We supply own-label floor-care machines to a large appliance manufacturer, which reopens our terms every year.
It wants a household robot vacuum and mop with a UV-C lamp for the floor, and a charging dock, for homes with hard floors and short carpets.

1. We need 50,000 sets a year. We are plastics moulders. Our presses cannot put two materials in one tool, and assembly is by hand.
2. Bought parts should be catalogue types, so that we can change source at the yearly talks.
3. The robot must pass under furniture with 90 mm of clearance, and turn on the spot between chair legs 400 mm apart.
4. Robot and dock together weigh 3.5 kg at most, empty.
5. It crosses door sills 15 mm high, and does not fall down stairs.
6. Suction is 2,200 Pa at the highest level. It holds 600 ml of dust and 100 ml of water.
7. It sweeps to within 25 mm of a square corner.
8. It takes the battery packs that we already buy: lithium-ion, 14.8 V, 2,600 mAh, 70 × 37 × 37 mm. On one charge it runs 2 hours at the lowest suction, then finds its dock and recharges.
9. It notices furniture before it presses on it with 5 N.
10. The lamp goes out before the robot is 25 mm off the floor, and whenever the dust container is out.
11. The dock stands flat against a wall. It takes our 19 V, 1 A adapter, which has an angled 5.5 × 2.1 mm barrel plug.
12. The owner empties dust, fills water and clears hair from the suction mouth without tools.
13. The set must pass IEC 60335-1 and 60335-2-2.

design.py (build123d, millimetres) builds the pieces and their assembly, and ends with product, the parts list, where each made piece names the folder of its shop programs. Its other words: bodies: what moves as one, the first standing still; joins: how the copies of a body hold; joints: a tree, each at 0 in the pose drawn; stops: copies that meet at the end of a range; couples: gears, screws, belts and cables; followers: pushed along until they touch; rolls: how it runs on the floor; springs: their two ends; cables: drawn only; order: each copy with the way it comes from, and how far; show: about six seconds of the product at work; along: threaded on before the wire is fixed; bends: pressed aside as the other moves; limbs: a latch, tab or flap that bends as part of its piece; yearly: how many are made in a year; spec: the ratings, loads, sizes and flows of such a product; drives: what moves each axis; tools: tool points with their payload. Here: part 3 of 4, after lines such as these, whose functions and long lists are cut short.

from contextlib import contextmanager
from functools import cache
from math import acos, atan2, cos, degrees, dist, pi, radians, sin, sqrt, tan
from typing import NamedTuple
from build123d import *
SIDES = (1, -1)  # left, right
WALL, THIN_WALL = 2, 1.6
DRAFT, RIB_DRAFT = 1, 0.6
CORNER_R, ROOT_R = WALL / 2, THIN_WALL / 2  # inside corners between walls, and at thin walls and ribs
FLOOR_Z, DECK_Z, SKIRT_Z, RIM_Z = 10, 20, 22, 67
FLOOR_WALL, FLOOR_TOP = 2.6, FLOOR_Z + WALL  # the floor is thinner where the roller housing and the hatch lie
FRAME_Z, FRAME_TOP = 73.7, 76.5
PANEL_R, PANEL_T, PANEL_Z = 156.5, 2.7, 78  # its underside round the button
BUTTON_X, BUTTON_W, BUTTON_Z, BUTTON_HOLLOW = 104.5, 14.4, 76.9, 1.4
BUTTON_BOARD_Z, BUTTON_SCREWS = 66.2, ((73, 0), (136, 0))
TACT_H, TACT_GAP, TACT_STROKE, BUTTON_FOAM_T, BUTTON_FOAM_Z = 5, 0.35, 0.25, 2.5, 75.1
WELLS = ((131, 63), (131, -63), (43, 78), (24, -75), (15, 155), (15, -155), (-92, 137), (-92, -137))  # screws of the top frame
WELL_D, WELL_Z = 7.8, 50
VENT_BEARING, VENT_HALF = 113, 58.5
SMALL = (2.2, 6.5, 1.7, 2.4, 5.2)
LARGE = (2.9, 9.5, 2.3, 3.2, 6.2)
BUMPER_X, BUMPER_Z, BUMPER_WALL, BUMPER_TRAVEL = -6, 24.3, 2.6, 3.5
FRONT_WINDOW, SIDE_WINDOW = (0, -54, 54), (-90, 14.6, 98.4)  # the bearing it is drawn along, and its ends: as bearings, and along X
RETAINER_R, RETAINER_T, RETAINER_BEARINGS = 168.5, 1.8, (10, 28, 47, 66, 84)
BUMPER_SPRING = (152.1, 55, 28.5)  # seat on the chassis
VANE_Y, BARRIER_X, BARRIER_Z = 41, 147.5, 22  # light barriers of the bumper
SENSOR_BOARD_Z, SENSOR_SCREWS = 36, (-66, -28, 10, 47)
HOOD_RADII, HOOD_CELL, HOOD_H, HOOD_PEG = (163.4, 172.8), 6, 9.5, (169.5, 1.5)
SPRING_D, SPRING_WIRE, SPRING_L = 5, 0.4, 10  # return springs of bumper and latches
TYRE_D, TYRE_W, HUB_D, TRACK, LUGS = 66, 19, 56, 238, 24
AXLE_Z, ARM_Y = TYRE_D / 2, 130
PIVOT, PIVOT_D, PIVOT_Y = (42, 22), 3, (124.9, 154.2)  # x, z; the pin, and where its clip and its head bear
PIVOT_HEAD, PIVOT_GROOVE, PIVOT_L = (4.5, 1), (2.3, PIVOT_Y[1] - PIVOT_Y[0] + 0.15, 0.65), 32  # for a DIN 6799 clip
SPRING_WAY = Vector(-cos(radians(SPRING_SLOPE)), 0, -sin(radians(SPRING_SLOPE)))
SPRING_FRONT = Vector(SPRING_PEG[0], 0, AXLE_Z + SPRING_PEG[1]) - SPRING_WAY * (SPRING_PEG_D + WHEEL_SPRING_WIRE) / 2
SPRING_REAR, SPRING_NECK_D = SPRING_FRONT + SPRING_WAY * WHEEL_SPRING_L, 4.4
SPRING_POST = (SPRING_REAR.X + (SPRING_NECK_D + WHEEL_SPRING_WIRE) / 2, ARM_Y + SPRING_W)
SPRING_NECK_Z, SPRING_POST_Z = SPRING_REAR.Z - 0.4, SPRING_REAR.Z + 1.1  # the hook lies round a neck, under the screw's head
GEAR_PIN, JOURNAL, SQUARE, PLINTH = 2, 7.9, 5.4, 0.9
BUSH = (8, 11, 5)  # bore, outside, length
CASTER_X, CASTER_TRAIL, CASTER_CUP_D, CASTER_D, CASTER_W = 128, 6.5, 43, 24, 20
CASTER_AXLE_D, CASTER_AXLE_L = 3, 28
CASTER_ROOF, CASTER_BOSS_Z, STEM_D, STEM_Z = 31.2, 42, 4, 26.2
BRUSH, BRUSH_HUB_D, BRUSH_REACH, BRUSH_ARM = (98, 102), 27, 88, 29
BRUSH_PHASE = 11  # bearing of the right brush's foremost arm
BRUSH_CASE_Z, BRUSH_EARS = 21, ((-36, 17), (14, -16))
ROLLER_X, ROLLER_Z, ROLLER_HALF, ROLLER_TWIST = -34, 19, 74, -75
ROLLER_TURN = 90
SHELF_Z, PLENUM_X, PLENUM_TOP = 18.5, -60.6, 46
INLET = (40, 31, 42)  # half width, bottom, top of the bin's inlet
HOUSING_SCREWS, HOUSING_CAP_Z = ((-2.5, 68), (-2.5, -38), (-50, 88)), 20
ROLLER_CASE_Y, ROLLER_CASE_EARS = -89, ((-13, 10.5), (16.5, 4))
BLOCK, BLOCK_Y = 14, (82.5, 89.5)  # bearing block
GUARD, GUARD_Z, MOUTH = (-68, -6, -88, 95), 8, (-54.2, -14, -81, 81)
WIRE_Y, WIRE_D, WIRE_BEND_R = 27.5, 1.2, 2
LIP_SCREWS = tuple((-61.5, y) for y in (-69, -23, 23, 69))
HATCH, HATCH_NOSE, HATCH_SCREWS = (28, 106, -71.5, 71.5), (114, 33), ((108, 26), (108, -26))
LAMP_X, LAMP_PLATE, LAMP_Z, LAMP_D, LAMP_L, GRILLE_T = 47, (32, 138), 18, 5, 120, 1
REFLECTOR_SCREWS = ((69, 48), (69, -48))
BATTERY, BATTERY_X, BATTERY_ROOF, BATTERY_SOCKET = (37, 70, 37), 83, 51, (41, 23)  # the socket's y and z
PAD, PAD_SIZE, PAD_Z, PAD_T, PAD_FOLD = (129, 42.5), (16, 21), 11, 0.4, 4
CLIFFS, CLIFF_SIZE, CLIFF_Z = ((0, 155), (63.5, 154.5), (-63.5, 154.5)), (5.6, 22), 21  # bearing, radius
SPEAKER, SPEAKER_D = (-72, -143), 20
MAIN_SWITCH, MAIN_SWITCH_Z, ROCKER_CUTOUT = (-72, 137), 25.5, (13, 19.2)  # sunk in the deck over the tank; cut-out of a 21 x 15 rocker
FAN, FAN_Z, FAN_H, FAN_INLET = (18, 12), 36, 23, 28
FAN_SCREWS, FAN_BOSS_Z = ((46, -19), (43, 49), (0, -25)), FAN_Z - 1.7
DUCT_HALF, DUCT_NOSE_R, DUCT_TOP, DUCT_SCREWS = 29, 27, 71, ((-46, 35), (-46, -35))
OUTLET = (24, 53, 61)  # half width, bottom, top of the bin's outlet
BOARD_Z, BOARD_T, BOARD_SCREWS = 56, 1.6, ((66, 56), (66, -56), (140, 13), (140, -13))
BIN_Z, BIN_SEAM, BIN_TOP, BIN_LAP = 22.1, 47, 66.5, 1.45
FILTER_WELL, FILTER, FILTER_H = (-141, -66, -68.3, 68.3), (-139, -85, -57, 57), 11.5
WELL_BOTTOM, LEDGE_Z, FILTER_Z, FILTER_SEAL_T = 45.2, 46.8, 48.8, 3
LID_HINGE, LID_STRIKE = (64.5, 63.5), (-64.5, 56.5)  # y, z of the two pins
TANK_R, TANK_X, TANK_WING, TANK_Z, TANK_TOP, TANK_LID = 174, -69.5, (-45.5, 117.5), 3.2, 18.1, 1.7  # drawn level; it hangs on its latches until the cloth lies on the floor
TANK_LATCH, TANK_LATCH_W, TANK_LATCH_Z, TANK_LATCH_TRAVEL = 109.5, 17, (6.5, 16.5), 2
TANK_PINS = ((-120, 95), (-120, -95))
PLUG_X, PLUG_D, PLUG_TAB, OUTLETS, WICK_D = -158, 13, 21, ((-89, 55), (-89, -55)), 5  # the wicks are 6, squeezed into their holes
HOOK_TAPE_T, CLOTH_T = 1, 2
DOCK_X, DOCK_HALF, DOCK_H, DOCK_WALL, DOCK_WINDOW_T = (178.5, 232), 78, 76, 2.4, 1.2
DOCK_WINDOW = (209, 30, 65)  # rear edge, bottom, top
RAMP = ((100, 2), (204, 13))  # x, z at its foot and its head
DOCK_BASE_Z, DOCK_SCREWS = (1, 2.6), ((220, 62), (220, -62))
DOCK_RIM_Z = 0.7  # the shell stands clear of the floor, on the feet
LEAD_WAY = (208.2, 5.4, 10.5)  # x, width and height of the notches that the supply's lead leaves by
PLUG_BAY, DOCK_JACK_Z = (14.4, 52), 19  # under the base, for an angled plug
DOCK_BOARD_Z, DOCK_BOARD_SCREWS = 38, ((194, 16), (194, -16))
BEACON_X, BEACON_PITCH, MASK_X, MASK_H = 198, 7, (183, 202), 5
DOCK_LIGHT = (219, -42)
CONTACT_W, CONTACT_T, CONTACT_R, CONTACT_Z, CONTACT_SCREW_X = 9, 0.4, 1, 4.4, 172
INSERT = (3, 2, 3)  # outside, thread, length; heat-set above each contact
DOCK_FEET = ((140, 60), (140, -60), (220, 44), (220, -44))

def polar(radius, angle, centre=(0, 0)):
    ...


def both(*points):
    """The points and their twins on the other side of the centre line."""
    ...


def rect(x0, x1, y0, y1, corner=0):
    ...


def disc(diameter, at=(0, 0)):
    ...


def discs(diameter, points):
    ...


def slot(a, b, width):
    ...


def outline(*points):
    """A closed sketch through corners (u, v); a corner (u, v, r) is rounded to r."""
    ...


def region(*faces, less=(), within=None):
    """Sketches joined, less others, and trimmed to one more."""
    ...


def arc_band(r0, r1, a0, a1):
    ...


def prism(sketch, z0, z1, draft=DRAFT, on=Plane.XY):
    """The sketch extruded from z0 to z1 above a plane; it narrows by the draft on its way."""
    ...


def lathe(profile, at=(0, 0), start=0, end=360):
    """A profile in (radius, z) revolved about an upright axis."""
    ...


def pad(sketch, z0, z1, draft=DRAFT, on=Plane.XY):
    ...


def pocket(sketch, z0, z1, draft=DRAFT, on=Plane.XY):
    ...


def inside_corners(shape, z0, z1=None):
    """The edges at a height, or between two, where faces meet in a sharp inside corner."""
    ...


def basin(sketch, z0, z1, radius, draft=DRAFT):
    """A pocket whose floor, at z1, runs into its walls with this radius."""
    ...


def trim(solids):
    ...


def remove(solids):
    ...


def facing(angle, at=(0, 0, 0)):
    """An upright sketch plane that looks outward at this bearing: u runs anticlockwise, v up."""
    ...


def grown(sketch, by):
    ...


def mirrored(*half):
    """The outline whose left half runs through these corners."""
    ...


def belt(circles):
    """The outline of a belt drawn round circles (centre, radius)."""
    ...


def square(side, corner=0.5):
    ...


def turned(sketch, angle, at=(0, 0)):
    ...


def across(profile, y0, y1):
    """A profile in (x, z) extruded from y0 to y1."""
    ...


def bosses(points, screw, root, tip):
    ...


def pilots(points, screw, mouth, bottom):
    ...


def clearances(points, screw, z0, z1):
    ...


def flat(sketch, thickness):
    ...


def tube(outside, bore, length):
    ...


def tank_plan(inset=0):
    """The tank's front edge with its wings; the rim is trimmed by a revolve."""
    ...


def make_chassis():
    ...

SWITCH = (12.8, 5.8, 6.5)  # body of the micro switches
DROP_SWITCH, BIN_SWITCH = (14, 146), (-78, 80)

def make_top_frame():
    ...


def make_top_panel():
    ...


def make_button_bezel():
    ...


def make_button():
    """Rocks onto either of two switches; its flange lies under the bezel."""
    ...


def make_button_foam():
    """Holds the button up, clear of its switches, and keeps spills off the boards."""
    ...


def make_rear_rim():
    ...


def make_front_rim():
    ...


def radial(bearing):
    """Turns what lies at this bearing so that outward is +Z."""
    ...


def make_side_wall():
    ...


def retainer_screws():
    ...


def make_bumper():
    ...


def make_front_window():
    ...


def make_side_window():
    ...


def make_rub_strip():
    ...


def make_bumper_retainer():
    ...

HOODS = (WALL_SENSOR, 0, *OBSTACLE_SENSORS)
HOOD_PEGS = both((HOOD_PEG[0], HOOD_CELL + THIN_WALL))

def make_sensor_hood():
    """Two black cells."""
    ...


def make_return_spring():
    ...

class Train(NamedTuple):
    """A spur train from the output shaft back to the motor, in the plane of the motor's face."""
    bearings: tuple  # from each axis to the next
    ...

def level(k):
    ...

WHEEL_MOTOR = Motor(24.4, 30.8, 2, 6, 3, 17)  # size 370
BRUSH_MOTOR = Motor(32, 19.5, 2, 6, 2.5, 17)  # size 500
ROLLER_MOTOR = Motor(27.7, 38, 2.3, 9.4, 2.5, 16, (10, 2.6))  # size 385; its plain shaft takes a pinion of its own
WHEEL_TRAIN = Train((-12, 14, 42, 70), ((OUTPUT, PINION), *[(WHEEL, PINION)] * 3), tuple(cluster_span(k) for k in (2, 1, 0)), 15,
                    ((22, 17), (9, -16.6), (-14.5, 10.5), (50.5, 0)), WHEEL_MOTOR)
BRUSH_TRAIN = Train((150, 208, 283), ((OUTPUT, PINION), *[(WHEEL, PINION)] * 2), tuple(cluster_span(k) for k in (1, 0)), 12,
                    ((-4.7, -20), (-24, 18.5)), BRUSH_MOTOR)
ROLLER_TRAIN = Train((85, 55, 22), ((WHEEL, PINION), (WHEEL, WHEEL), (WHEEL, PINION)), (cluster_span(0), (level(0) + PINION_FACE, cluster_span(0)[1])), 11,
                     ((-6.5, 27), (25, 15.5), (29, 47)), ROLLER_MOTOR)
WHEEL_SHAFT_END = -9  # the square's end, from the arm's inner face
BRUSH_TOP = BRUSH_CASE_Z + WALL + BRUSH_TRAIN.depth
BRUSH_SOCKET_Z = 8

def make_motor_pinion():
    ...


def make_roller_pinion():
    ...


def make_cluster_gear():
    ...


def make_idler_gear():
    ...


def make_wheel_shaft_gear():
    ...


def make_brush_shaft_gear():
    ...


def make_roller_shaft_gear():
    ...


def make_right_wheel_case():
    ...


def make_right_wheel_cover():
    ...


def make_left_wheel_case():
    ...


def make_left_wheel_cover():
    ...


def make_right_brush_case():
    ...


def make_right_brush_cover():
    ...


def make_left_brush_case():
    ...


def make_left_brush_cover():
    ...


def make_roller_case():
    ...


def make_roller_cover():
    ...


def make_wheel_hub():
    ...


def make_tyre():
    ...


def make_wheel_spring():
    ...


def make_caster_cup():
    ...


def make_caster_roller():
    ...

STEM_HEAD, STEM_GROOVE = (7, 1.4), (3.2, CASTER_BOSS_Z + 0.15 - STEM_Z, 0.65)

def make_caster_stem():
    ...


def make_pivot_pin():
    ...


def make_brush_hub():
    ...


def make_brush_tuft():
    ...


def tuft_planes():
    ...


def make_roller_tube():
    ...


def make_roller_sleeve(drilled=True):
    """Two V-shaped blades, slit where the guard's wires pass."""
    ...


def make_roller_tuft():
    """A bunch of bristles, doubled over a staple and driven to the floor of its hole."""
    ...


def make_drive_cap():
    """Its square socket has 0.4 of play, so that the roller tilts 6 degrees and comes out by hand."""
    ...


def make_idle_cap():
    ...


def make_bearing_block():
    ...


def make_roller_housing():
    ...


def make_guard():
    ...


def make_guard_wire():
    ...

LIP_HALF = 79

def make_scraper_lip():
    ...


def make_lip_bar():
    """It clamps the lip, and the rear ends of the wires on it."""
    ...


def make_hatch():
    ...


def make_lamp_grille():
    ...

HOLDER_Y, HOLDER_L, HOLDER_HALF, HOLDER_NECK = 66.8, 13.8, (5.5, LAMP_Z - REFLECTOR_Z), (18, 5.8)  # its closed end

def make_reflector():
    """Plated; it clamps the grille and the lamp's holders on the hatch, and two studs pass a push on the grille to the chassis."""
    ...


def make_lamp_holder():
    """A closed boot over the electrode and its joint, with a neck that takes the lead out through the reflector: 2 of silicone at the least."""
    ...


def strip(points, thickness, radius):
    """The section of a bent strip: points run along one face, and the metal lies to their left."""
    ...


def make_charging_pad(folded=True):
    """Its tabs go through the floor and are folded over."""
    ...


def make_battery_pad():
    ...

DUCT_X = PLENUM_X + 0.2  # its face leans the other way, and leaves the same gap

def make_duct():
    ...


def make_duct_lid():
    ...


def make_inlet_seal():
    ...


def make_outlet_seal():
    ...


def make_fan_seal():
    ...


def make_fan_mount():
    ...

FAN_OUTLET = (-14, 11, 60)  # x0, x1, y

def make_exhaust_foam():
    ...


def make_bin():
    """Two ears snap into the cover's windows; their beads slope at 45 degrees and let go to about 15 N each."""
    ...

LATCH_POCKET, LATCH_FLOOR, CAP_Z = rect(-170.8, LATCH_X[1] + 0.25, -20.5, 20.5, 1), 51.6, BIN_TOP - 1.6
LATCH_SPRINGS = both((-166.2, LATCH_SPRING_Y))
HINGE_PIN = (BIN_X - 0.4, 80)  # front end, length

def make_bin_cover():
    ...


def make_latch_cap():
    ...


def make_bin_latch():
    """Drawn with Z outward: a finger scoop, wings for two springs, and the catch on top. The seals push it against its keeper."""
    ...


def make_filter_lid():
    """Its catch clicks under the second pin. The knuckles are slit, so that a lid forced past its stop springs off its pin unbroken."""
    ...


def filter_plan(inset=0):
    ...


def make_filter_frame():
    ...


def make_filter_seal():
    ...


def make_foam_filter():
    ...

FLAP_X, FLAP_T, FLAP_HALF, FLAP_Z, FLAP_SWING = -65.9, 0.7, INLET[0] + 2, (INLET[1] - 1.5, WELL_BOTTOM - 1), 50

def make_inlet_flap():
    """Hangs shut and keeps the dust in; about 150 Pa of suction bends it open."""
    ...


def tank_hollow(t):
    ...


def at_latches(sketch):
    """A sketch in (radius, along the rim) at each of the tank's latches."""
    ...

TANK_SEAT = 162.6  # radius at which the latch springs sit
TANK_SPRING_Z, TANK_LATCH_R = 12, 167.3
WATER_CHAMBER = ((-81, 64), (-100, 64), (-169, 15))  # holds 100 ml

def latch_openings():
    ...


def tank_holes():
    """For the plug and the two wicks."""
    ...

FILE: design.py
def make_tank():
    floor, half = TANK_Z + WALL, TANK_LATCH_W / 2 + 0.2
    chamber = mirrored(*WATER_CHAMBER)
    with BuildPart() as part:
        pad(grown(chamber, THIN_WALL + 2 * ROOT_R), TANK_Z, floor, 0)
        pad(grown(chamber, THIN_WALL) - chamber, floor, TANK_TOP, RIB_DRAFT)
        fillet(inside_corners(part.part, floor, TANK_TOP), ROOT_R)
        trim(tank_hollow(0))
        add(tank_hollow(0) - tank_hollow(WALL))
        pad([rect(-125, TANK_X - 1, s * 105 - 0.7, s * 105 + 0.7) for s in SIDES], floor, TANK_TOP, RIB_DRAFT)
        fillet(inside_corners(part.part, floor), ROOT_R)
        pad([disc(PLUG_D + 3, (PLUG_X, 0)), *discs(WICK_D + 3, OUTLETS)], floor, TANK_Z + 5)
        pad(at_latches(outline((173, half), (TANK_SEAT, half), (TANK_SEAT, -half), (173, -half), (173, -half - 1.5), (TANK_SEAT - 1.6, -half - 1.5),
                               (TANK_SEAT - 1.6, half + 1.5), (173, half + 1.5))), floor - 0.5, TANK_TOP, RIB_DRAFT)
        pad(at_latches(rect(TANK_SEAT - 1, 172, 5, 6.2)) + at_latches(rect(TANK_SEAT - 1, 172, -6.2, -5)), floor - 0.5, TANK_LATCH_Z[0] - 0.1, 0)
        pad(at_latches(rect(TANK_SEAT - 1, TANK_SEAT + 2.2, -0.7, 0.7)), floor, TANK_SPRING_Z - SPRING_D / 2, RIB_DRAFT)
        trim(tank_hollow(0))
        remove(latch_openings() + tank_holes())
        pad([region(slot((x, y - 1.2), (x, y + 1.2), WICK_D + 2.8), less=[slot((x, y - 1.2), (x, y + 1.2), WICK_D + 1)])[0] for x, y in OUTLETS], TANK_Z, TANK_Z - 0.6, 0)  # rims
        pocket([rect(x - 4.5, x + 4.5, y - 0.9, y + 0.9) for x, y in OUTLETS], floor, TANK_Z + 5, 0)  # the last water reaches the wicks
    return part.part


def make_tank_lid():
    top = TANK_TOP + TANK_LID
    with BuildPart() as part:
        pad(region(tank_plan(), within=disc(2 * TANK_R)), TANK_TOP, top, 0)
        pad(grown(mirrored(*WATER_CHAMBER), -0.05) - grown(mirrored(*WATER_CHAMBER), -1.25), TANK_TOP, TANK_TOP - 1.5, 0)  # tongue for the weld
        pad(discs(5, TANK_PINS), top, SKIRT_Z - 0.1, 0)
        pocket(at_latches(rect(TANK_LATCH_R - TANK_LATCH_TRAVEL, TANK_LATCH_R + 1.8, -5.3, 5.3)), TANK_TOP, top, 0)
        pocket(disc(1.2, (-95, 0)), TANK_TOP, top, 0)  # lets air in as the water seeps out
    return part.part

def make_tank_latch():
    """Drawn with Z outward: a ribbed button with a hook that catches on the deck."""
    half, low, high, back = TANK_LATCH_W / 2, TANK_LATCH_Z[0], TANK_TOP - 0.2, TANK_LATCH_R
    hook = outline((high - 1, back), (SKIRT_Z + 2.6, back), (SKIRT_Z + 2.6, back + 1.2), (SKIRT_Z + 0.6, back + 2.9), (SKIRT_Z + 0.1, back + 2.9), (SKIRT_Z + 0.05, back + 1.75), (high - 1, back + 1.75))
    with BuildPart() as part:
        pad(rect(-half, half, low, high, 1), back, 174.2)
        pad([rect(u - 0.6, u + 0.6, low + 0.8, high - 0.8) for u in (-6, -3, 0, 3, 6)], 174, 174.8, 0)
        pad(hook, -5, 5, 0, Plane.YZ)
        pocket([disc(SPRING_D + 0.6, (0, TANK_SPRING_Z)), *[rect(s * 4.2, s * 7, low + 1.6, high - 1.6) for s in SIDES]], back, TANK_SEAT + SPRING_L)
    return part.part


def make_fill_plug():
    with BuildPart() as part:
        pad(square(PLUG_TAB, 2), 0, -HOOK_TAPE_T, 0)
        pad(disc(PLUG_D + 0.7), 0, 6, 0.55)
        chamfer(part.edges().sort_by(Axis.Z)[-1], 0.6)
        pocket(disc(PLUG_D - 3.5), -HOOK_TAPE_T, 4.4)
    return part.part


def make_middle_hook_tape():
    return flat(rect(-96, -80, -44, 44, 1), HOOK_TAPE_T)


def make_side_hook_tape():
    return flat(outline((-80, 66, 1), (-96, 66, 1), (-96, 113, 1), (-80, 124, 1)), HOOK_TAPE_T)


def make_rim_hook_tape():
    return flat(arc_band(152, 167, 118, 175), HOOK_TAPE_T)


BINDING = (-77, -70, -110, 110)


def make_mop_cloth():
    with BuildPart() as part:
        with BuildSketch():
            add(region(disc(2 * (TANK_R - 1.5)), within=rect(-200, BINDING[1] - 1, -200, 200)))
            fillet(vertices().group_by(Axis.X)[-1], 6)
            add(rect(*BINDING), mode=Mode.SUBTRACT)
        extrude(amount=CLOTH_T)
    return part.part


def make_cloth_binding():
    return flat(rect(*BINDING), CLOTH_T)


# ---------------------------------------------------------------- dock
def tower_plan(t):
    return mirrored((DOCK_X[0] + t, DOCK_HALF - 1 - t, 22 - t), (DOCK_X[1] + 20, DOCK_HALF + 0.3 - t))


def tower(t):
    """The dock's tower, t inside its skin."""
    back = DOCK_X[1]
    with BuildPart() as part:
        pad(tower_plan(t), 0, DOCK_H - t, RIB_DRAFT)
        fillet(part.edges().group_by(Axis.Z)[-1], 6 - t)
        trim(across(outline((150, 0), (back - t, 0), (back - t - 0.9, DOCK_H - t + 0.01, 3 - t), (150, DOCK_H - t + 0.01)), -90, 90))
    return part.part


def ramp(t):
    (x0, z0), (x1, z1) = RAMP
    plan = region(mirrored((x0 + t * 7, DOCK_HALF - 1 - t, 36 - t), (x1, DOCK_HALF - 1 - t)), less=[slot((x0 - 30, 0), (CASTER_X, 0), CASTER_CUP_D + 4 + 2 * t)])  # bay for the caster
    wedge = across(outline((x0, -1), (x1, -1), (x1, z1 - t), (x0, z0 - t)), -90, 90)
    side, slope = DOCK_HALF - 1.8 - t, atan2(z1 - z0, x1 - x0)
    blend = prism(outline((-side - 5, -30), (side + 5, -30), (side, 0, 3 - t), (-side, 0, 3 - t)), -10, 120, 0, Plane((x0, 0, z0 - t), (0, 1, 0), (cos(slope), 0, sin(slope))))[0]
    return prism(plan, 0, z1 + 1, 2)[0] & wedge & blend


def dock_window_shape(inset=0):
    back, low, high = DOCK_WINDOW
    return across(outline((160, low + inset - 0.6), (back - inset, low + inset, 3 - inset), (back - inset, high - inset, 3 - inset), (160, high - inset + 0.6)), -95, 95)


def dock_window_core():
    return (dock_window_shape() - tower(DOCK_WINDOW_T)) + (dock_window_shape(1.5) - tower(DOCK_WALL + 0.3))


def lead_way(t=0):
    """The channel for the supply's lead, t outside its hollow; it runs across the dock."""
    x, width, height = LEAD_WAY
    half = width / 2 + t
    return across(outline((x - half, 0), (x + half, 0), (x + half - 0.3, height + t, 2.3 + t), (x - half + 0.3, height + t, 2.3 + t)), -90, 90)


CONTACT_SCREWS = both((CONTACT_SCREW_X, PAD[1]))
CONTACT_PATH = ((120.5, 5.5), (124, PAD_Z - PAD_T - CONTACT_T), (134, PAD_Z - PAD_T - CONTACT_T), (138.5, CONTACT_Z), (CONTACT_SCREW_X + 10, CONTACT_Z))


@cache
def make_dock_shell():
    with BuildPart() as part:
        add([tower(0), ramp(0)])
        remove([tower(DOCK_WALL), ramp(1.8)])
        pocket(rect(0, 250, -90, 90), -1, DOCK_RIM_Z, 0)
        corners = inside_corners(part.part, DOCK_RIM_Z, DOCK_H)
        fillet(corners - corners.filter_by_position(Axis.X, DOCK_X[0] - 1, LEAD_WAY[0]), ROOT_R)  # under the ramp, and at the back
        bosses(DOCK_SCREWS, LARGE, DOCK_H - DOCK_WALL + 0.5, WELL_Z + WALL)
        bosses(CONTACT_SCREWS, LARGE, 8.6, CONTACT_Z + CONTACT_T)
        pilots(DOCK_SCREWS, LARGE, WELL_Z + WALL, DOCK_H - DOCK_WALL)
        pocket(discs(INSERT[0], CONTACT_SCREWS), CONTACT_Z + CONTACT_T, 8.4, 0)
        pocket([rect(118.5, 146, y - CONTACT_W / 2 - 0.7, y + CONTACT_W / 2 + 0.7, 1) for _, y in both(PAD)], 0, 12, 0)
        x, flare = LEAD_WAY[0], LEAD_WAY[1] / 2 + 1.2
        remove([lead_way(), across(outline((x - flare, DOCK_RIM_Z), (x + flare, DOCK_RIM_Z), (x, DOCK_RIM_Z + flare)), -90, 90)])
        pocket(disc(1.6, DOCK_LIGHT), DOCK_H - DOCK_WALL, DOCK_H, 0)
        pocket(outline((201, -25), (211, -25), (211, -57), (211.7, -57), (211.7, -24), (201, -24)), DOCK_H - 0.3, DOCK_H, 0)
        remove(dock_window_core())
    return part.part


def make_dock_window():
    with BuildPart() as part:
        add(radial(180) * (tower(0) - tower(DOCK_WINDOW_T)))
        trim(radial(180) * dock_window_shape(0.1))
    return part.part


def dock_base_plan():
    """Two tongues carry the front feet, under the ramp."""
    edge = DOCK_HALF - 1 - DOCK_WALL - 0.3
    return mirrored((156, 52.5), (132, 52.5, 3), (132, 67.5, 3), (156, edge), (DOCK_X[1] - DOCK_WALL - 0.3, edge, 1))


def lead_channel(t=0):
    return lead_way(t) & prism(dock_base_plan(), DOCK_BASE_Z[0], DOCK_JACK_Z, RIB_DRAFT)[0]


def make_dock_base():
    """The plug lies in a bay underneath and its lead in a channel, so that the dock stands flat against a wall."""
    low, high = DOCK_BASE_Z
    bay = lambda t: rect(LEAD_WAY[0] - PLUG_BAY[0] / 2 - t, LEAD_WAY[0] + PLUG_BAY[0] / 2 + t, -PLUG_BAY[1] / 2 - t, PLUG_BAY[1] / 2 + t, 3 + t)
    with BuildPart() as part:
        pad(dock_base_plan(), low, high, RIB_DRAFT)
        pad(bay(THIN_WALL), low, DOCK_JACK_Z + WALL)
        add(lead_channel(THIN_WALL))
        pad(discs(WELL_D + 3.2, DOCK_SCREWS), high, WELL_Z + WALL, RIB_DRAFT)
        bosses(DOCK_BOARD_SCREWS, LARGE, high, DOCK_BOARD_Z)
        fillet(inside_corners(part.part, high, DOCK_JACK_Z), ROOT_R)
        pad(discs(8, CONTACT_SCREWS), high, CONTACT_Z, 0)
        pad([rect(x + 5, x + 8, y + s * (CONTACT_W / 2 + 0.1), y + s * (CONTACT_W / 2 + 1.3)) for x, y in CONTACT_SCREWS for s in SIDES], high, CONTACT_Z + 1, 0)
        basin(bay(0), low, DOCK_JACK_Z, ROOT_R)
        remove(lead_way())
        pocket(disc(8.2, (LEAD_WAY[0], 0)), DOCK_JACK_Z, DOCK_JACK_Z + WALL, 0)
        pocket(discs(WELL_D, DOCK_SCREWS), low, WELL_Z, RIB_DRAFT)
        pocket(discs(4.8, CONTACT_SCREWS), low, CONTACT_Z - 1.5, 0)
        pocket(discs(3.6, DOCK_BOARD_SCREWS), low, DOCK_BOARD_Z - 11, RIB_DRAFT)
        clearances(DOCK_SCREWS, LARGE, WELL_Z, WELL_Z + WALL)
        clearances(CONTACT_SCREWS, SMALL, CONTACT_Z - 1.5, CONTACT_Z)
        pilots(DOCK_BOARD_SCREWS, LARGE, DOCK_BOARD_Z, DOCK_BOARD_Z - 9.5)
    return part.part


def make_beacon_mask():
    """The middle beacon shines through a slit, 7 degrees each way."""
    (front, back), wall, side = MASK_X, 1.2, BEACON_PITCH + 4.4
    tunnel, wing = BEACON_PITCH / 2 + wall / 2, BEACON_PITCH + 0.4
    cells = [mirrored((front - 1, 0.6), (front + wall, 0.6), (front + wall, tunnel - wall), (back - wall, tunnel - wall)),
             *[outline(*[(x, s * y) for x, y in ((front - 1, wing), (front + wall, wing), (front + wall, tunnel), (back - wall, tunnel), (back - wall, side - wall),
                                                 (front + 7, side - wall), (front + 7, side + 1), (front - 1, side + 1))]) for s in SIDES]]
    with BuildPart() as part:
        pad(rect(front, back, -side, side), 0, MASK_H + wall, RIB_DRAFT)
        pad([slot((x, y * 0.7), (x, y), 7) for x, y in DOCK_BOARD_SCREWS], 0, THIN_WALL, 0)
        pocket(cells, 0, MASK_H, RIB_DRAFT)
        fillet(inside_corners(part.part, 0, MASK_H) - inside_corners(part.part, 0, THIN_WALL), 0.5)
        clearances(DOCK_BOARD_SCREWS, LARGE, 0, THIN_WALL)
    return part.part


def make_dock_contact():
    with BuildPart() as part:
        add(across(strip(list(CONTACT_PATH), CONTACT_T, CONTACT_R), -CONTACT_W / 2, CONTACT_W / 2))
        clearances([(CONTACT_SCREW_X, 0)], SMALL, CONTACT_Z - 1, CONTACT_Z + 1)
    return part.part


def make_dock_foot():
    return flat(disc(12), DOCK_BASE_Z[0])


# ---------------------------------------------------------------- circuit boards
MAIN_BOARD = ((58, 64), (116, 64), (124, 52), (146, 46))  # corners of its left half
BUTTON_BOARD = (69, 140, -9, 9)
SENSOR_BOARD = (161.6, 171.6, -82, 50)  # radii, bearings
DOCK_BOARD = (182.5, 214, -32, 32)
REAR_EDGE, SIDE_EDGE, FRONT_EDGE = *MAIN_BOARD[0], MAIN_BOARD[-1][0]
SOCKETS = {  # on the main board, of another series for each kind of lead: where each mouth is, and the bearing it faces
    **{name: (REAR_EDGE, y, 180) for name, y in (("left wheel", 43.5), ("left drop", 31), ("speaker", -9), ("fan", -19), ("roller", -30), ("right wheel", -43.5))},
    **{name: (x, SIDE_EDGE, 90) for name, x in (("bin", 74), ("left brush", 81), ("battery", 91.4), ("main switch", 102.4), ("left cliff", 111.4))},
    **{name: (x, -SIDE_EDGE, -90) for name, x in (("right brush", 81), ("lamp", 91.4), ("right drop", 101.8), ("right cliff", 110))},
    **{name: (FRONT_EDGE, y, 0) for name, y in (("left barrier", 40), ("pads", 28), ("front cliff", 0), ("bumper", -26), ("right barrier", -40))},
}
BUTTON_SOCKET, BUTTON_HEADER, SENSOR_HEADER = (BUTTON_X, BUTTON_BOARD[3], 90), (BUTTON_X, 30), polar(168, -33)
DOCK_SOCKET, DOCK_WIRES = (DOCK_BOARD[1], 0, 0), both((190.5, 28.5))
MOUTH_Z, HEADER_Z = BOARD_T + 2.6, BOARD_T + 6  # where a lead leaves a lying and a standing socket


def board(plan, screws, screw):
    return flat(region(plan, less=discs(screw[3], screws)), BOARD_T)


def sensor_screws():
    return [polar(RETAINER_R, bearing) for bearing in SENSOR_SCREWS]


def make_main_board():
    return board(mirrored(*MAIN_BOARD), BOARD_SCREWS, LARGE)


def make_button_board():
    return board(rect(*BUTTON_BOARD), BUTTON_SCREWS, SMALL)


def make_sensor_board():
    pegs = [turned(hole, bearing) for bearing in HOODS for hole in discs(HOOD_PEG[1] + 0.1, HOOD_PEGS)]
    return board(region(arc_band(*SENSOR_BOARD), less=pegs)[0], sensor_screws(), SMALL)


def make_dock_board():
    return board(rect(*DOCK_BOARD), DOCK_BOARD_SCREWS, LARGE)


# ---------------------------------------------------------------- bought parts
def pan_screw(diameter, length, head, height, point):
    with BuildPart() as part:
        tip = diameter * (0.1 if point else 0.38)
        add(lathe(outline((0, -length), (tip, -length), (diameter / 2, -length + (0.8 * diameter if point else 0.3)), (diameter / 2, 0), (head / 2, 0),
                          (head / 2, height, height * 0.55), (0, height))))
        pocket(region(rect(-head / 4, head / 4, -0.25, 0.25), rect(-0.25, 0.25, -head / 4, head / 4)), height, height * 0.45, 0)
    return part.part


def make_small_screw():
    return pan_screw(SMALL[0], SMALL[1], 4.2, 1.83, True)


def make_large_screw():
    return pan_screw(LARGE[0], LARGE[1], 5.5, 2.41, True)


def make_machine_screw(diameter, length):
    return pan_screw(diameter, length, *{2: (4, 1.6), 2.5: (5, 2.1), 3: (5.6, 2.4)}[diameter], False)


def make_pin(diameter, length):
    with BuildPart() as part:
        Cylinder(diameter / 2, length, align=(Align.CENTER, Align.CENTER, Align.MIN))
        chamfer(part.edges().filter_by(GeomType.CIRCLE), 0.2)
    return part.part


MOTOR_THREAD = 4.1


def motor_holes(motor):
    return [(0, s * motor.spacing / 2) for s in SIDES]


def make_motor(motor, encoder=False):
    back = -motor.length
    with BuildPart() as part:
        pad(disc(motor.can), 0, back, 0)
        fillet(part.edges().group_by(Axis.Z)[-1], 0.8)
        pad(disc(motor.boss[0]), 0, motor.boss[1], 0)
        pad([rect(-1, 1, s * 8, s * 8.5) for s in SIDES], back, back - 2.5, 0)  # terminals
        if encoder:
            pad(disc(motor.can), back - 1.5, back - 2.7, 0)
            pad(rect(7.5, 11, -4.5, 4.5), back - 2.7, back - 7, 0)  # socket
        else:
            pad(disc(8), back, back - 2, 0)
        pocket(disc(motor.shaft + 0.06), motor.boss[1], back - (3 if encoder else 1), 0)
        pocket(discs(motor.screw, motor_holes(motor)), 0, -MOTOR_THREAD, 0)
        pocket(disc(motor.can - 7), -4, back + 2.5, 0)
    return part.part


def make_rotor(motor, encoder=False):
    back = -motor.length
    with BuildPart() as part:
        pad(disc(motor.shaft), motor.reach, back - (3 if encoder else 0.9), 0)
        chamfer(part.edges().sort_by(Axis.Z)[-1], 0.2)
        pad(disc(motor.can - 7.6), -4.3, back + 6, 0)  # armature
        pad(disc(6), back + 6, back + 2.8, 0)  # commutator
        if encoder:
            pad(disc(13), back - 2.9, back - 5.5, 0)  # eight-pole magnet
    return part.part


def make_fan():
    x0, x1, y = FAN_OUTLET
    scroll = lambda t: region(belt([((1.5, -1), 31 - t), ((-1.5, 2), 30.5 - t)]), rect(x0 - FAN[0] + t, x1 - FAN[0] - t, 0, y - FAN[1] + t))
    ears = [(a - FAN[0], b - FAN[1]) for a, b in FAN_SCREWS]
    with BuildPart() as part:
        pad(scroll(0), 0, FAN_H, 0)
        pad([slot(at, Vector(at) * 0.6, 9) for at in ears], 0, WALL, 0)
        pocket(scroll(1.5), 1.5, FAN_H - 1.5, 0)
        pad(disc(17), 0, 10, 0)  # stator
        pad(disc(30), 0, -3, 0)  # driver
        pocket(disc(3.06), 1, 10, 0)
        pocket(disc(FAN_INLET), FAN_H - 2, FAN_H, 0)
        clearances(ears, LARGE, 0, WALL)
    return part.part


def make_impeller():
    with BuildPart() as part:
        add(lathe(outline((0, 1.2), (1.5, 1.2), (1.5, 10.2), (9, 10.2), (9, 4), (26, 4), (26, 5), (10.5, 5), (10.5, 11), (4, 13.5), (0, 13.5))))
        pad([turned(outline((12, 0), (19, -3.5), (23, -11), (23.7, -10.5), (19.7, -2.9), (12.3, 0.8)), a) for a in range(0, 360, 40)], 5, 19, 0)
        pad(region(disc(52), less=[disc(FAN_INLET)]), 19, 20, 0)
    return part.part


def make_battery():
    w, length, h = BATTERY
    with BuildPart() as part:
        pad(rect(-w / 2, w / 2, 0, h, 9), -length / 2, length / 2, 0, Plane.XZ)
        x, z = SOCKETS["battery"][0] - BATTERY_X, BATTERY_SOCKET[1] - FLOOR_TOP
        pad(rect(x - 6, x + 6, z - 3, z + 3), -length / 2, -BATTERY_SOCKET[0], 0, Plane.XZ)  # socket, unplugged through the hatch
    return part.part


def make_inverter():
    with BuildPart() as part:
        pad(rect(-12, 12, -13, 13, 1), 0, 4, 0)
        pad([rect(-10, 2, -11, 11, 1), rect(4, 10, -11, 0, 1)], 4, 12, 0)
    return part.part


def make_speaker():
    with BuildPart() as part:
        pad(disc(SPEAKER_D - 0.1), 0, 3, 0)
        pad(disc(11), 3, 5.5, 0)
    return part.part


def make_cliff_sensor():
    w, h = CLIFF_SIZE[0] / 2 - 0.1, CLIFF_SIZE[1] / 2 - 0.1
    with BuildPart() as part:
        pad(rect(-w, w, -h, h, w - 0.8), 0, 9, -RIB_DRAFT)
        pad(rect(-w + 0.7, w - 0.7, -h + 0.7, h - 0.7, w - 1), 0, -3, 0)
    return part.part


def make_light_barrier():
    with BuildPart() as part:
        pad(rect(-3.2, 3.2, -6.2, 6.2), 0, 10, 0)
        pocket(rect(-4, 4, -1.6, 1.6), 2.6, 10, 0)
    return part.part


LEVER_PIVOT, LEVER_SWING = (5.35, 0.3 - SWITCH[2]), 15  # x, z


def make_micro_switch():
    length, width, height = SWITCH
    with BuildPart() as part:
        pad(rect(-length / 2, length / 2, -width / 2, width / 2), 0, -height, 0)
        pocket(rect(LEVER_PIVOT[0] - 0.2, LEVER_PIVOT[0] + 0.2, -2.05, 2.05), -height, 0.6 - height, 0)
    return part.part


def make_switch_lever():
    """Drawn pressed home, its tip 0.7 below the body; it switches at 2.2 and is free at 3.7."""
    x, under, tip = LEVER_PIVOT[0], -SWITCH[2], BIN_TOP - FRAME_Z
    with BuildPart() as part:
        add(across(outline((x + 0.15, under + 0.5), (x + 0.15, under - 0.45), (-6.3, tip), (-6.3, tip + 0.3), (x - 0.15, under - 0.15), (x - 0.15, under + 0.5)), -2, 2))
    return part.part


def make_rocker_switch():
    with BuildPart() as part:
        pad(rect(-10.5, 10.5, -7.5, 7.5), 0, 2, 0)
        pad(rect(-9.5, 9.5, -6.35, 6.35), 0, -11, 0)
        add(across(outline((-8.3, 2), (8.3, 2), (8.3, 5.1), (-8.3, 3.1)), -5, 5))
        pad([rect(s * 3.1, s * 3.9, -2.4, 2.4) for s in SIDES], -11, -17.1, 0)  # terminals
    return part.part


def make_hepa_filter():
    w = (FILTER[1] - FILTER[0]) / 2 - 2
    with BuildPart() as part:
        pad(filter_plan(1.8), 0, 7, 0)
        remove([across(outline((x - 1.6, 7.1), (x, 1.5), (x + 1.6, 7.1)), -FILTER[3] + 4, FILTER[3] - 4) for x in range(2 - int(w), int(w) - 1, 4) if abs(x) < w - 2.5])
    return part.part


def make_e_clip(groove, outside):
    return flat(region(disc(outside), less=[disc(groove), rect(0, outside, -0.42 * groove, 0.42 * groove)]), 0.6)


def make_jack():
    with BuildPart() as part:
        pad(disc(10), 0, 2, 0)
        pad(disc(8), 0, -8, 0)
        pad(disc(6.5), -8, -13, 0)
        pocket(region(disc(5.7), less=[disc(2)]), 2, -7, 0)
    return part.part


def make_jack_nut():
    with BuildPart() as part:
        with BuildSketch():
            RegularPolygon(6.5, 6, major_radius=False)
            Circle(4, mode=Mode.SUBTRACT)
        extrude(amount=4)
    return part.part


# ---------------------------------------------------------------- where the pieces stand
class Drive(NamedTuple):
    name: str
    kind: str
    plane: Plane  # of the motor's face, about the output shaft
    train: Train
    hand: int  # -1 for a mirrored case
    start: float = 0  # how far the output shaft is turned

    def at(self, point=(0, 0), depth=0, turn=0, flip=False):
        turn = turn if self.hand > 0 else 180 - turn
        return self.plane.location * Pos(self.hand * point[0], point[1], depth) * Rot(0, 0, turn) * Rot(180 * flip, 0, 0)

    def gear(self, k, depth, flip=False):
        return self.at(self.train.axes[k], depth, self.train.phases(self.start)[k], flip)

    @property
    def motor(self):
        return self.at(self.train.axes[-1], -PLINTH, self.train.bearings[-1])


NAMES = {1: "left", -1: "right"}
WHEELS = [Drive(f"{NAMES[s]} wheel", "Wheel", Plane((0, s * ARM_Y, AXLE_Z), (-s, 0, 0), (0, s, 0)), WHEEL_TRAIN, -s) for s in SIDES]
BRUSHES = [Drive(f"{NAMES[s]} brush", "Brush", Plane((BRUSH[0], s * BRUSH[1], BRUSH_TOP), (-s, 0, 0), (0, 0, -1)), BRUSH_TRAIN, -s, -BRUSH_PHASE) for s in SIDES]
ROLLER = Drive("roller", "Roller", Plane((ROLLER_X, ROLLER_CASE_Y, ROLLER_Z), (1, 0, 0), (0, -1, 0)), ROLLER_TRAIN, 1)
DRIVES = [*WHEELS, *BRUSHES, ROLLER]
BRUSH_ARMS = [Pos(BRUSH[0], s * BRUSH[1]) * Rot(0, 0, -s * BRUSH_PHASE) for s in SIDES]
ROLLER_AXIS = Plane.XZ.location * Pos(ROLLER_X, ROLLER_Z) * Rot(0, 0, ROLLER_TURN)
CASTER_AXLE = (CASTER_X + CASTER_TRAIL, 0, CASTER_D / 2)
FILTER_X = (FILTER[0] + FILTER[1]) / 2
INVERTER = (90, -55)
BATTERY_TOP = FLOOR_TOP + BATTERY[2]


def down(points, z):
    return [Pos(*at, z) for at in points]


def up(points, z):
    return [Pos(*at, z) * Rot(180, 0, 0) for at in points]


def along(at, way):
    """Puts a piece's Z axis along this way."""
    return Plane(at, x_dir=(0, 1, 0) if abs(way[0]) == 1 else (1, 0, 0) if way[0] == 0 else (0, 0, 1), z_dir=way).location


def on_rear_face(x, z0, lean, opening):
    """A seal round an opening in a rear wall that stands at x at height z0, and leans forward."""
    z = (opening[1] + opening[2]) / 2
    return Pos(x + (z - z0) * tan(radians(lean)), 0, z) * Rot(0, lean, 0) * facing(180).location


def outward(side, radius, z):
    return (*polar(radius, side * TANK_LATCH), z)


SWITCHES = {name: Pos(*at, FRAME_Z) * Rot(0, 0, 180) for name, at in zip(("left drop switch", "right drop switch", "bin switch"), (*both(DROP_SWITCH), BIN_SWITCH))}
JACK = Pos(LEAD_WAY[0], 0, DOCK_JACK_Z) * Rot(180, 0, 0)
SPRING_ENDS = [[list(end + Vector(0, s * SPRING_POST[1], 0)) for end in (SPRING_FRONT, SPRING_REAR)] for s in SIDES]

if __name__ == "__main__":
    large, small, motor_screw, wheel_motor_screw = make_large_screw(), make_small_screw(), make_machine_screw(2.5, 5), make_machine_screw(3, 6)
    cluster, pinion, bush, spring = make_cluster_gear(), make_motor_pinion(), tube(BUSH[1], BUSH[0], BUSH[2]), make_return_spring()
    left_wheel, right_wheel = WHEELS
    left_brush, right_brush = BRUSHES
    each = lambda places, piece: [place * piece for place in places]
    here = Location()
    assembly = Compound(children=[
        here * make_chassis(),  # Chassis-1
        here * make_top_frame(),  # Top frame-1
        *each(up(WELLS, WELL_Z), large),  # Frame screw
        here * make_top_panel(),  # Top panel-1
        Pos(0, 0, PANEL_Z) * make_button_bezel(),  # Button bezel-1
        Pos(0, 0, BUTTON_Z) * make_button(),  # Button-1
        Pos(0, 0, BUTTON_FOAM_Z) * make_button_foam(),  # Button foam-1
        Pos(0, 0, BUTTON_BOARD_Z) * make_button_board(),  # Button board-1
        *each(up(BUTTON_SCREWS, BUTTON_BOARD_Z), small),  # Button board screw
        here * make_rear_rim(),  # Rear rim-1
        *each([facing(s * VENT_BEARING).location for s in SIDES], make_side_wall()),  # Side wall
        *each(SWITCHES.values(), make_micro_switch()),  # Micro switch
        *each(SWITCHES.values(), make_switch_lever()),  # Switch lever
        here * make_bumper(),  # Bumper-1
        here * make_front_rim(),  # Front rim-1
        facing(FRONT_WINDOW[0]).location * make_front_window(),  # Front window-1
        facing(SIDE_WINDOW[0]).location * make_side_window(),  # Side window-1
        here * make_rub_strip(),  # Rub strip-1
        here * make_bumper_retainer(),  # Bumper retainer-1
        *each(up(retainer_screws(), BUMPER_Z - RETAINER_T), small),  # Retainer screw
        Pos(0, 0, SENSOR_BOARD_Z) * make_sensor_board(),  # Sensor board-1
        *each(down(sensor_screws(), SENSOR_BOARD_Z + BOARD_T), small),  # Sensor board screw
        *each([Pos(0, 0, SENSOR_BOARD_Z + BOARD_T) * Rot(0, 0, bearing) for bearing in HOODS], make_sensor_hood()),  # Sensor hood
        *each([along((*at, BUMPER_SPRING[2]), (1, 0, 0)) for at in both(BUMPER_SPRING[:2])], spring),  # Bumper spring
        *each(down(both((BARRIER_X, VANE_Y)), BARRIER_Z), make_light_barrier()),  # Light barrier
        *each([Pos(*polar(radius, bearing), CLIFF_Z) * Rot(0, 0, bearing) for bearing, radius in CLIFFS], make_cliff_sensor()),  # Cliff sensor
        *each(down(both(PAD), PAD_Z - PAD_T), make_charging_pad()),  # Charging pad
        Pos(*SPEAKER, SKIRT_Z) * make_speaker(),  # Speaker-1
        Pos(*MAIN_SWITCH, MAIN_SWITCH_Z) * Rot(180, 0, 90) * make_rocker_switch(),  # Main switch-1
        Pos(0, 0, BOARD_Z) * make_main_board(),  # Main board-1
        *each(down(BOARD_SCREWS, BOARD_Z + BOARD_T), large),  # Main board screw
        left_wheel.plane.location * make_left_wheel_case(),  # Left wheel case-1
        left_wheel.plane.location * make_left_wheel_cover(),  # Left wheel cover-1
        right_wheel.plane.location * make_right_wheel_case(),  # Right wheel case-1
        right_wheel.plane.location * make_right_wheel_cover(),  # Right wheel cover-1
        *each([d.motor for d in WHEELS], make_motor(WHEEL_MOTOR, True)),  # Wheel motor
        *each([d.motor for d in WHEELS], make_rotor(WHEEL_MOTOR, True)),  # Wheel rotor
        *each([d.at(at, THIN_WALL) for d in WHEELS for at in d.train.motor_screws], wheel_motor_screw),  # Wheel motor screw
        *each([d.at(at, 0.05) for d in WHEELS for at in d.train.axes[1:-1]], make_pin(GEAR_PIN, 16)),  # Wheel gear pin
        *each([d.at(at, d.train.depth + WALL) for d in WHEELS for at in d.train.screws], small),  # Wheel cover screw
        *each([d.gear(0, level(3), True) for d in WHEELS], make_wheel_shaft_gear()),  # Wheel shaft gear
        *each([d.at(depth=TRACK / 2 - ARM_Y) for d in WHEELS], make_wheel_hub()),  # Wheel hub
        *each([d.at(depth=TRACK / 2 - ARM_Y) for d in WHEELS], make_tyre()),  # Tyre
        *each([d.at(depth=WHEEL_SHAFT_END - 1.8, flip=True) for d in WHEELS], small),  # Wheel screw
        *each([along((PIVOT[0], s * PIVOT_Y[1], PIVOT[1]), (0, -s, 0)) for s in SIDES], make_pivot_pin()),  # Pivot pin
        *each([along((PIVOT[0], s * (PIVOT_Y[1] - PIVOT_GROOVE[1]), PIVOT[1]), (0, -s, 0)) * Rot(0, 0, 180) for s in SIDES], make_e_clip(PIVOT_GROOVE[0], 6)),  # Pivot clip
        *each([Plane(front, z_dir=SPRING_WAY).location for front, _ in SPRING_ENDS], make_wheel_spring()),  # Wheel spring
        *each(down(both(SPRING_POST), SPRING_POST_Z), large),  # Spring post screw
        left_brush.plane.location * make_left_brush_case(),  # Left brush case-1
        left_brush.plane.location * make_left_brush_cover(),  # Left brush cover-1
        right_brush.plane.location * make_right_brush_case(),  # Right brush case-1
        right_brush.plane.location * make_right_brush_cover(),  # Right brush cover-1
        *each([d.motor for d in BRUSHES], make_motor(BRUSH_MOTOR)),  # Brush motor
        *each([d.motor for d in BRUSHES], make_rotor(BRUSH_MOTOR)),  # Brush rotor

        *each([d.at(at, THIN_WALL) for d in BRUSHES for at in d.train.motor_screws], motor_screw),  # Brush motor screw
        *each([d.at(at, 0.05) for d in BRUSHES for at in d.train.axes[1:-1]], make_pin(GEAR_PIN, 13)),  # Brush gear pin
        *each([d.at(at, d.train.depth + WALL) for d in BRUSHES for at in d.train.screws], small),  # Brush cover screw
        *each([d.gear(0, level(2) + 3.3) for d in BRUSHES], make_brush_shaft_gear()),  # Brush shaft gear
        *each([d.at(at, d.train.depth, flip=True) for d in BRUSHES for at in BRUSH_EARS], large),  # Brush unit screw
        *each(BRUSH_ARMS, make_brush_hub()),  # Brush hub
        *each([arm * Rot(0, 0, a) for arm in BRUSH_ARMS for a in (0, 120, 240)], make_brush_tuft()),  # Brush tuft
        *each(up(both(BRUSH), BRUSH_SOCKET_Z - 1.6), small),  # Brush screw
        here * make_roller_housing(),  # Roller housing-1
        *each(down(HOUSING_SCREWS, HOUSING_CAP_Z + 1.8), large),  # Housing screw
        ROLLER.plane.location * make_roller_case(),  # Roller case-1
        ROLLER.plane.location * make_roller_cover(),  # Roller cover-1
        *each([ROLLER.at(at, THIN_WALL) for at in ROLLER_CASE_EARS], small),  # Roller case screw
        ROLLER.motor * make_motor(ROLLER_MOTOR),  # Roller motor-1
        ROLLER.motor * make_rotor(ROLLER_MOTOR),  # Roller rotor-1
        *each([ROLLER.at(at, THIN_WALL) for at in ROLLER_TRAIN.motor_screws], motor_screw),  # Roller motor screw
        *each([ROLLER.at(at, 0.05) for at in ROLLER_TRAIN.axes[1:-1]], make_pin(GEAR_PIN, 12)),  # Roller gear pin
        *each([ROLLER.at(at, ROLLER_TRAIN.depth + WALL) for at in ROLLER_TRAIN.screws], small),  # Roller cover screw
        ROLLER.gear(0, level(0), True) * make_roller_shaft_gear(),  # Roller shaft gear-1
        *each([d.gear(k + 1, span[0]) for d in WHEELS + BRUSHES for k, span in enumerate(d.train.spans)] + [ROLLER.gear(1, ROLLER_TRAIN.spans[0][1], True)], cluster),  # Cluster gear
        ROLLER.gear(2, ROLLER_TRAIN.spans[1][0]) * make_idler_gear(),  # Idler gear-1
        *each([d.gear(-1, d.train.spans[-1][0]) for d in WHEELS + BRUSHES], pinion),  # Motor pinion
        ROLLER.gear(-1, ROLLER_TRAIN.spans[-1][0]) * make_roller_pinion(),  # Roller pinion-1
        *each([d.at() for d in WHEELS] + [d.at(depth=d.train.depth - 0.3) for d in BRUSHES] + [ROLLER.at(depth=THIN_WALL + 0.25 - BUSH[2])], bush),  # Bush
        ROLLER_AXIS * make_roller_tube(),  # Roller tube-1
        ROLLER_AXIS * make_roller_sleeve(),  # Roller sleeve-1
        *each([ROLLER_AXIS * plane.location for plane in tuft_planes()], make_roller_tuft()),  # Roller tuft
        ROLLER_AXIS * Pos(0, 0, ROLLER_HALF) * make_drive_cap(),  # Drive cap-1
        along((ROLLER_X, ROLLER_HALF, ROLLER_Z), (0, 1, 0)) * make_idle_cap(),  # Idle cap-1
        along((ROLLER_X, BLOCK_Y[0] - 6, ROLLER_Z), (0, 1, 0)) * make_pin(3, 10),  # Roller pin-1
        along((ROLLER_X, BLOCK_Y[0], ROLLER_Z), (0, 1, 0)) * tube(5.2, 3, 4),  # Bearing inner ring-1
        along((ROLLER_X, BLOCK_Y[0], ROLLER_Z), (0, 1, 0)) * tube(10, 5.4, 4),  # Bearing outer ring-1
        along((ROLLER_X, BLOCK_Y[0], ROLLER_Z), (0, 1, 0)) * make_bearing_block(),  # Bearing block-1
        here * make_guard(),  # Guard-1
        *each([Pos(0, s * WIRE_Y) for s in SIDES], make_guard_wire()),  # Guard wire
        Plane.XZ.offset(-LIP_HALF).location * make_scraper_lip(),  # Scraper lip-1
        here * make_lip_bar(),  # Lip bar-1
        *each(up(LIP_SCREWS, GUARD_Z), small),  # Lip screw
        Pos(CASTER_X, 0) * make_caster_cup(),  # Caster cup-1
        Pos(CASTER_X, 0, STEM_Z) * make_caster_stem(),  # Caster stem-1
        Pos(CASTER_X, 0, STEM_Z + STEM_GROOVE[1]) * make_e_clip(STEM_GROOVE[0], 7),  # Caster clip-1
        along(CASTER_AXLE, (0, 1, 0)) * make_caster_roller(),  # Caster roller-1
        along(CASTER_AXLE, (0, 1, 0)) * Pos(0, 0, -CASTER_AXLE_L / 2) * make_pin(CASTER_AXLE_D, CASTER_AXLE_L),  # Caster axle-1
        here * make_hatch(),  # Hatch-1
        *each(up(HATCH_SCREWS, FLOOR_Z + 0.6), large),  # Hatch screw
        Pos(LAMP_X, 0, FLOOR_TOP - GRILLE_T) * make_lamp_grille(),  # Lamp grille-1
        here * make_reflector(),  # Reflector-1
        *each(down(REFLECTOR_SCREWS, LAMP_Z + 1.6), small),  # Reflector screw
        *each([along((LAMP_X, -s * HOLDER_Y, LAMP_Z), (0, s, 0)) for s in SIDES], make_lamp_holder()),  # Lamp holder
        along((LAMP_X, -LAMP_L / 2, LAMP_Z), (0, 1, 0)) * make_pin(LAMP_D, LAMP_L),  # UV lamp-1
        Pos(*INVERTER, FLOOR_TOP) * make_inverter(),  # Inverter-1
        Pos(BATTERY_X, 0, FLOOR_TOP) * make_battery(),  # Battery-1
        Pos(BATTERY_X, 0, BATTERY_TOP) * make_battery_pad(),  # Battery pad-1
        Pos(*FAN, FAN_Z) * make_fan(),  # Fan-1
        Pos(*FAN, FAN_Z) * make_impeller(),  # Impeller-1
        *each(down(FAN_SCREWS, FAN_Z - 2), make_fan_mount()),  # Fan mount
        *each(down(FAN_SCREWS, FAN_Z + WALL), large),  # Fan screw
        Pos(*FAN, FAN_Z + FAN_H) * make_fan_seal(),  # Fan seal-1
        along(((FAN_OUTLET[0] + FAN_OUTLET[1]) / 2, FAN_OUTLET[2], FAN_Z + FAN_H / 2), (0, 1, 0)) * make_exhaust_foam(),  # Exhaust foam-1
        here * make_duct(),  # Duct-1
        Pos(0, 0, DUCT_TOP) * make_duct_lid(),  # Duct lid-1
        *each(down(DUCT_SCREWS, DUCT_TOP), large),  # Duct screw
        on_rear_face(PLENUM_X, FLOOR_TOP, DRAFT, INLET) * make_inlet_seal(),  # Inlet seal-1
        on_rear_face(DUCT_X, DUCT_TOP, -DRAFT, OUTLET) * make_outlet_seal(),  # Outlet seal-1
        here * make_bin(),  # Bin-1
        here * make_bin_cover(),  # Bin cover-1
        Plane.XZ.offset(-FLAP_HALF).location * make_inlet_flap(),  # Inlet flap-1
        Pos(FILTER_X, 0, FILTER_Z) * make_filter_frame(),  # Filter frame-1
        Pos(FILTER_X, 0, FILTER_Z) * flat(filter_plan(1.7), 0.3),  # Mesh filter-1
        Pos(FILTER_X, 0, FILTER_Z + 0.3) * make_foam_filter(),  # Foam filter-1
        Pos(FILTER_X, 0, FILTER_Z + 3.3) * make_hepa_filter(),  # HEPA filter-1
        Pos(FILTER_X, 0, FILTER_Z - FILTER_SEAL_T) * make_filter_seal(),  # Filter seal-1
        here * make_filter_lid(),  # Filter lid-1
        *each([along((HINGE_PIN[0], *at), (-1, 0, 0)) for at in (LID_HINGE, LID_STRIKE)], make_pin(2, HINGE_PIN[1])),  # Lid pin
        facing(180).location * make_bin_latch(),  # Bin latch-1
        *each(down(LATCH_SPRINGS, LATCH_FLOOR), spring),  # Bin latch spring
        Pos(0, 0, CAP_Z) * make_latch_cap(),  # Latch cap-1
        here * make_tank(),  # Tank-1
        here * make_tank_lid(),  # Tank lid-1
        *each([facing(s * TANK_LATCH).location for s in SIDES], make_tank_latch()),  # Tank latch
        *each([facing(s * TANK_LATCH, outward(s, TANK_SEAT, TANK_SPRING_Z)).location for s in SIDES], spring),  # Tank latch spring
        Pos(PLUG_X, 0, TANK_Z) * make_fill_plug(),  # Fill plug-1
        *each(down(OUTLETS, TANK_Z - HOOK_TAPE_T), flat(disc(WICK_D + 1), 6)),  # Wick
        Pos(0, 0, TANK_Z - HOOK_TAPE_T) * make_middle_hook_tape(),  # Middle hook tape-1
        *each([Pos(0, 0, TANK_Z - HOOK_TAPE_T), Pos(0, 0, TANK_Z) * Rot(180, 0, 0)], make_side_hook_tape()),  # Side hook tape
        *each([Pos(0, 0, TANK_Z - HOOK_TAPE_T), Pos(0, 0, TANK_Z) * Rot(180, 0, 0)], make_rim_hook_tape()),  # Rim hook tape
        Pos(0, 0, TANK_Z - HOOK_TAPE_T - CLOTH_T) * make_mop_cloth(),  # Mop cloth-1
        Pos(0, 0, TANK_Z - HOOK_TAPE_T - CLOTH_T) * make_cloth_binding(),  # Cloth binding-1
        here * make_dock_shell(),  # Dock shell-1
        facing(180).location * make_dock_window(),  # Dock window-1
        here * make_dock_base(),  # Dock base-1
        *each(up(DOCK_SCREWS, WELL_Z), large),  # Dock screw
        *each([Pos(0, y) for _, y in both(PAD)], make_dock_contact()),  # Dock contact
        *each(up(CONTACT_SCREWS, CONTACT_Z + CONTACT_T), tube(*INSERT[:2], -INSERT[2])),  # Contact insert
        *each(up(CONTACT_SCREWS, CONTACT_Z - 1.5), make_machine_screw(2, 5)),  # Contact screw
        Pos(0, 0, DOCK_BOARD_Z) * make_dock_board(),  # Dock board-1
        Pos(0, 0, DOCK_BOARD_Z + BOARD_T) * make_beacon_mask(),  # Beacon mask-1
        *each(down(DOCK_BOARD_SCREWS, DOCK_BOARD_Z + BOARD_T + THIN_WALL), large),  # Dock board screw
        JACK * make_jack(),  # Jack-1
        JACK * Pos(0, 0, -WALL - 4) * make_jack_nut(),  # Jack nut-1
        *each(down(DOCK_FEET, 0), make_dock_foot()),  # Dock foot
    ])


# ---------------------------------------------------------------- the product
UP, DOWN, AHEAD, BEHIND = [0, 0, 1], [0, 0, -1], [1, 0, 0], [-1, 0, 0]
BLACK, WHITE, TEAL, SMOKED = "#1b1b1d plastic", "#dcdde4 plastic", "#19b9cf plastic", "#2f3133 plastic"
DARK_GLASS, NATURAL, SILVER = "#08080a plastic", "#eeeade plastic", "#bdbebe paint"
POM = "acetal (POM)"


def made(material, finish, *names, **more):
    return {name: {"folder": more.get("folder", name.lower().replace(" ", "_")), "material": material, "finish": finish, **more} for name in names}


def bought(what, *names, **more):
    return {name: {"bought": what, **more} for name in names}


def copies(name, count, first=1):
    return [f"{name}-{first + k}" for k in range(count)]


def motor_unit(kind, what, motor, grams):
    holes = [{"male": False, "d": motor.screw, "pitch": {2.5: 0.45, 3: 0.5}[motor.screw], "from": [*at, 0], "to": [*at, -MOTOR_THREAD]} for at in motor_holes(motor)]
    return {**bought(what, f"{kind} motor", material="steel", finish="zinc steel", grams=grams[0], threads=holes),
            **bought(what, f"{kind} rotor", material="steel", finish="steel", grams=grams[1])}


def put(names, way, travel=30, **more):
    return {"put": [names] if isinstance(names, str) else names, "from": list(way), "travel": travel, **more}


def group(name, first, *steps):
    return {"group": name, "steps": [{"put": [first]}, *steps]}


def joined(how, base, *others):
    return [[other, base, how] for other in others]


def scaled(way, by):
    return [by * v for v in way]
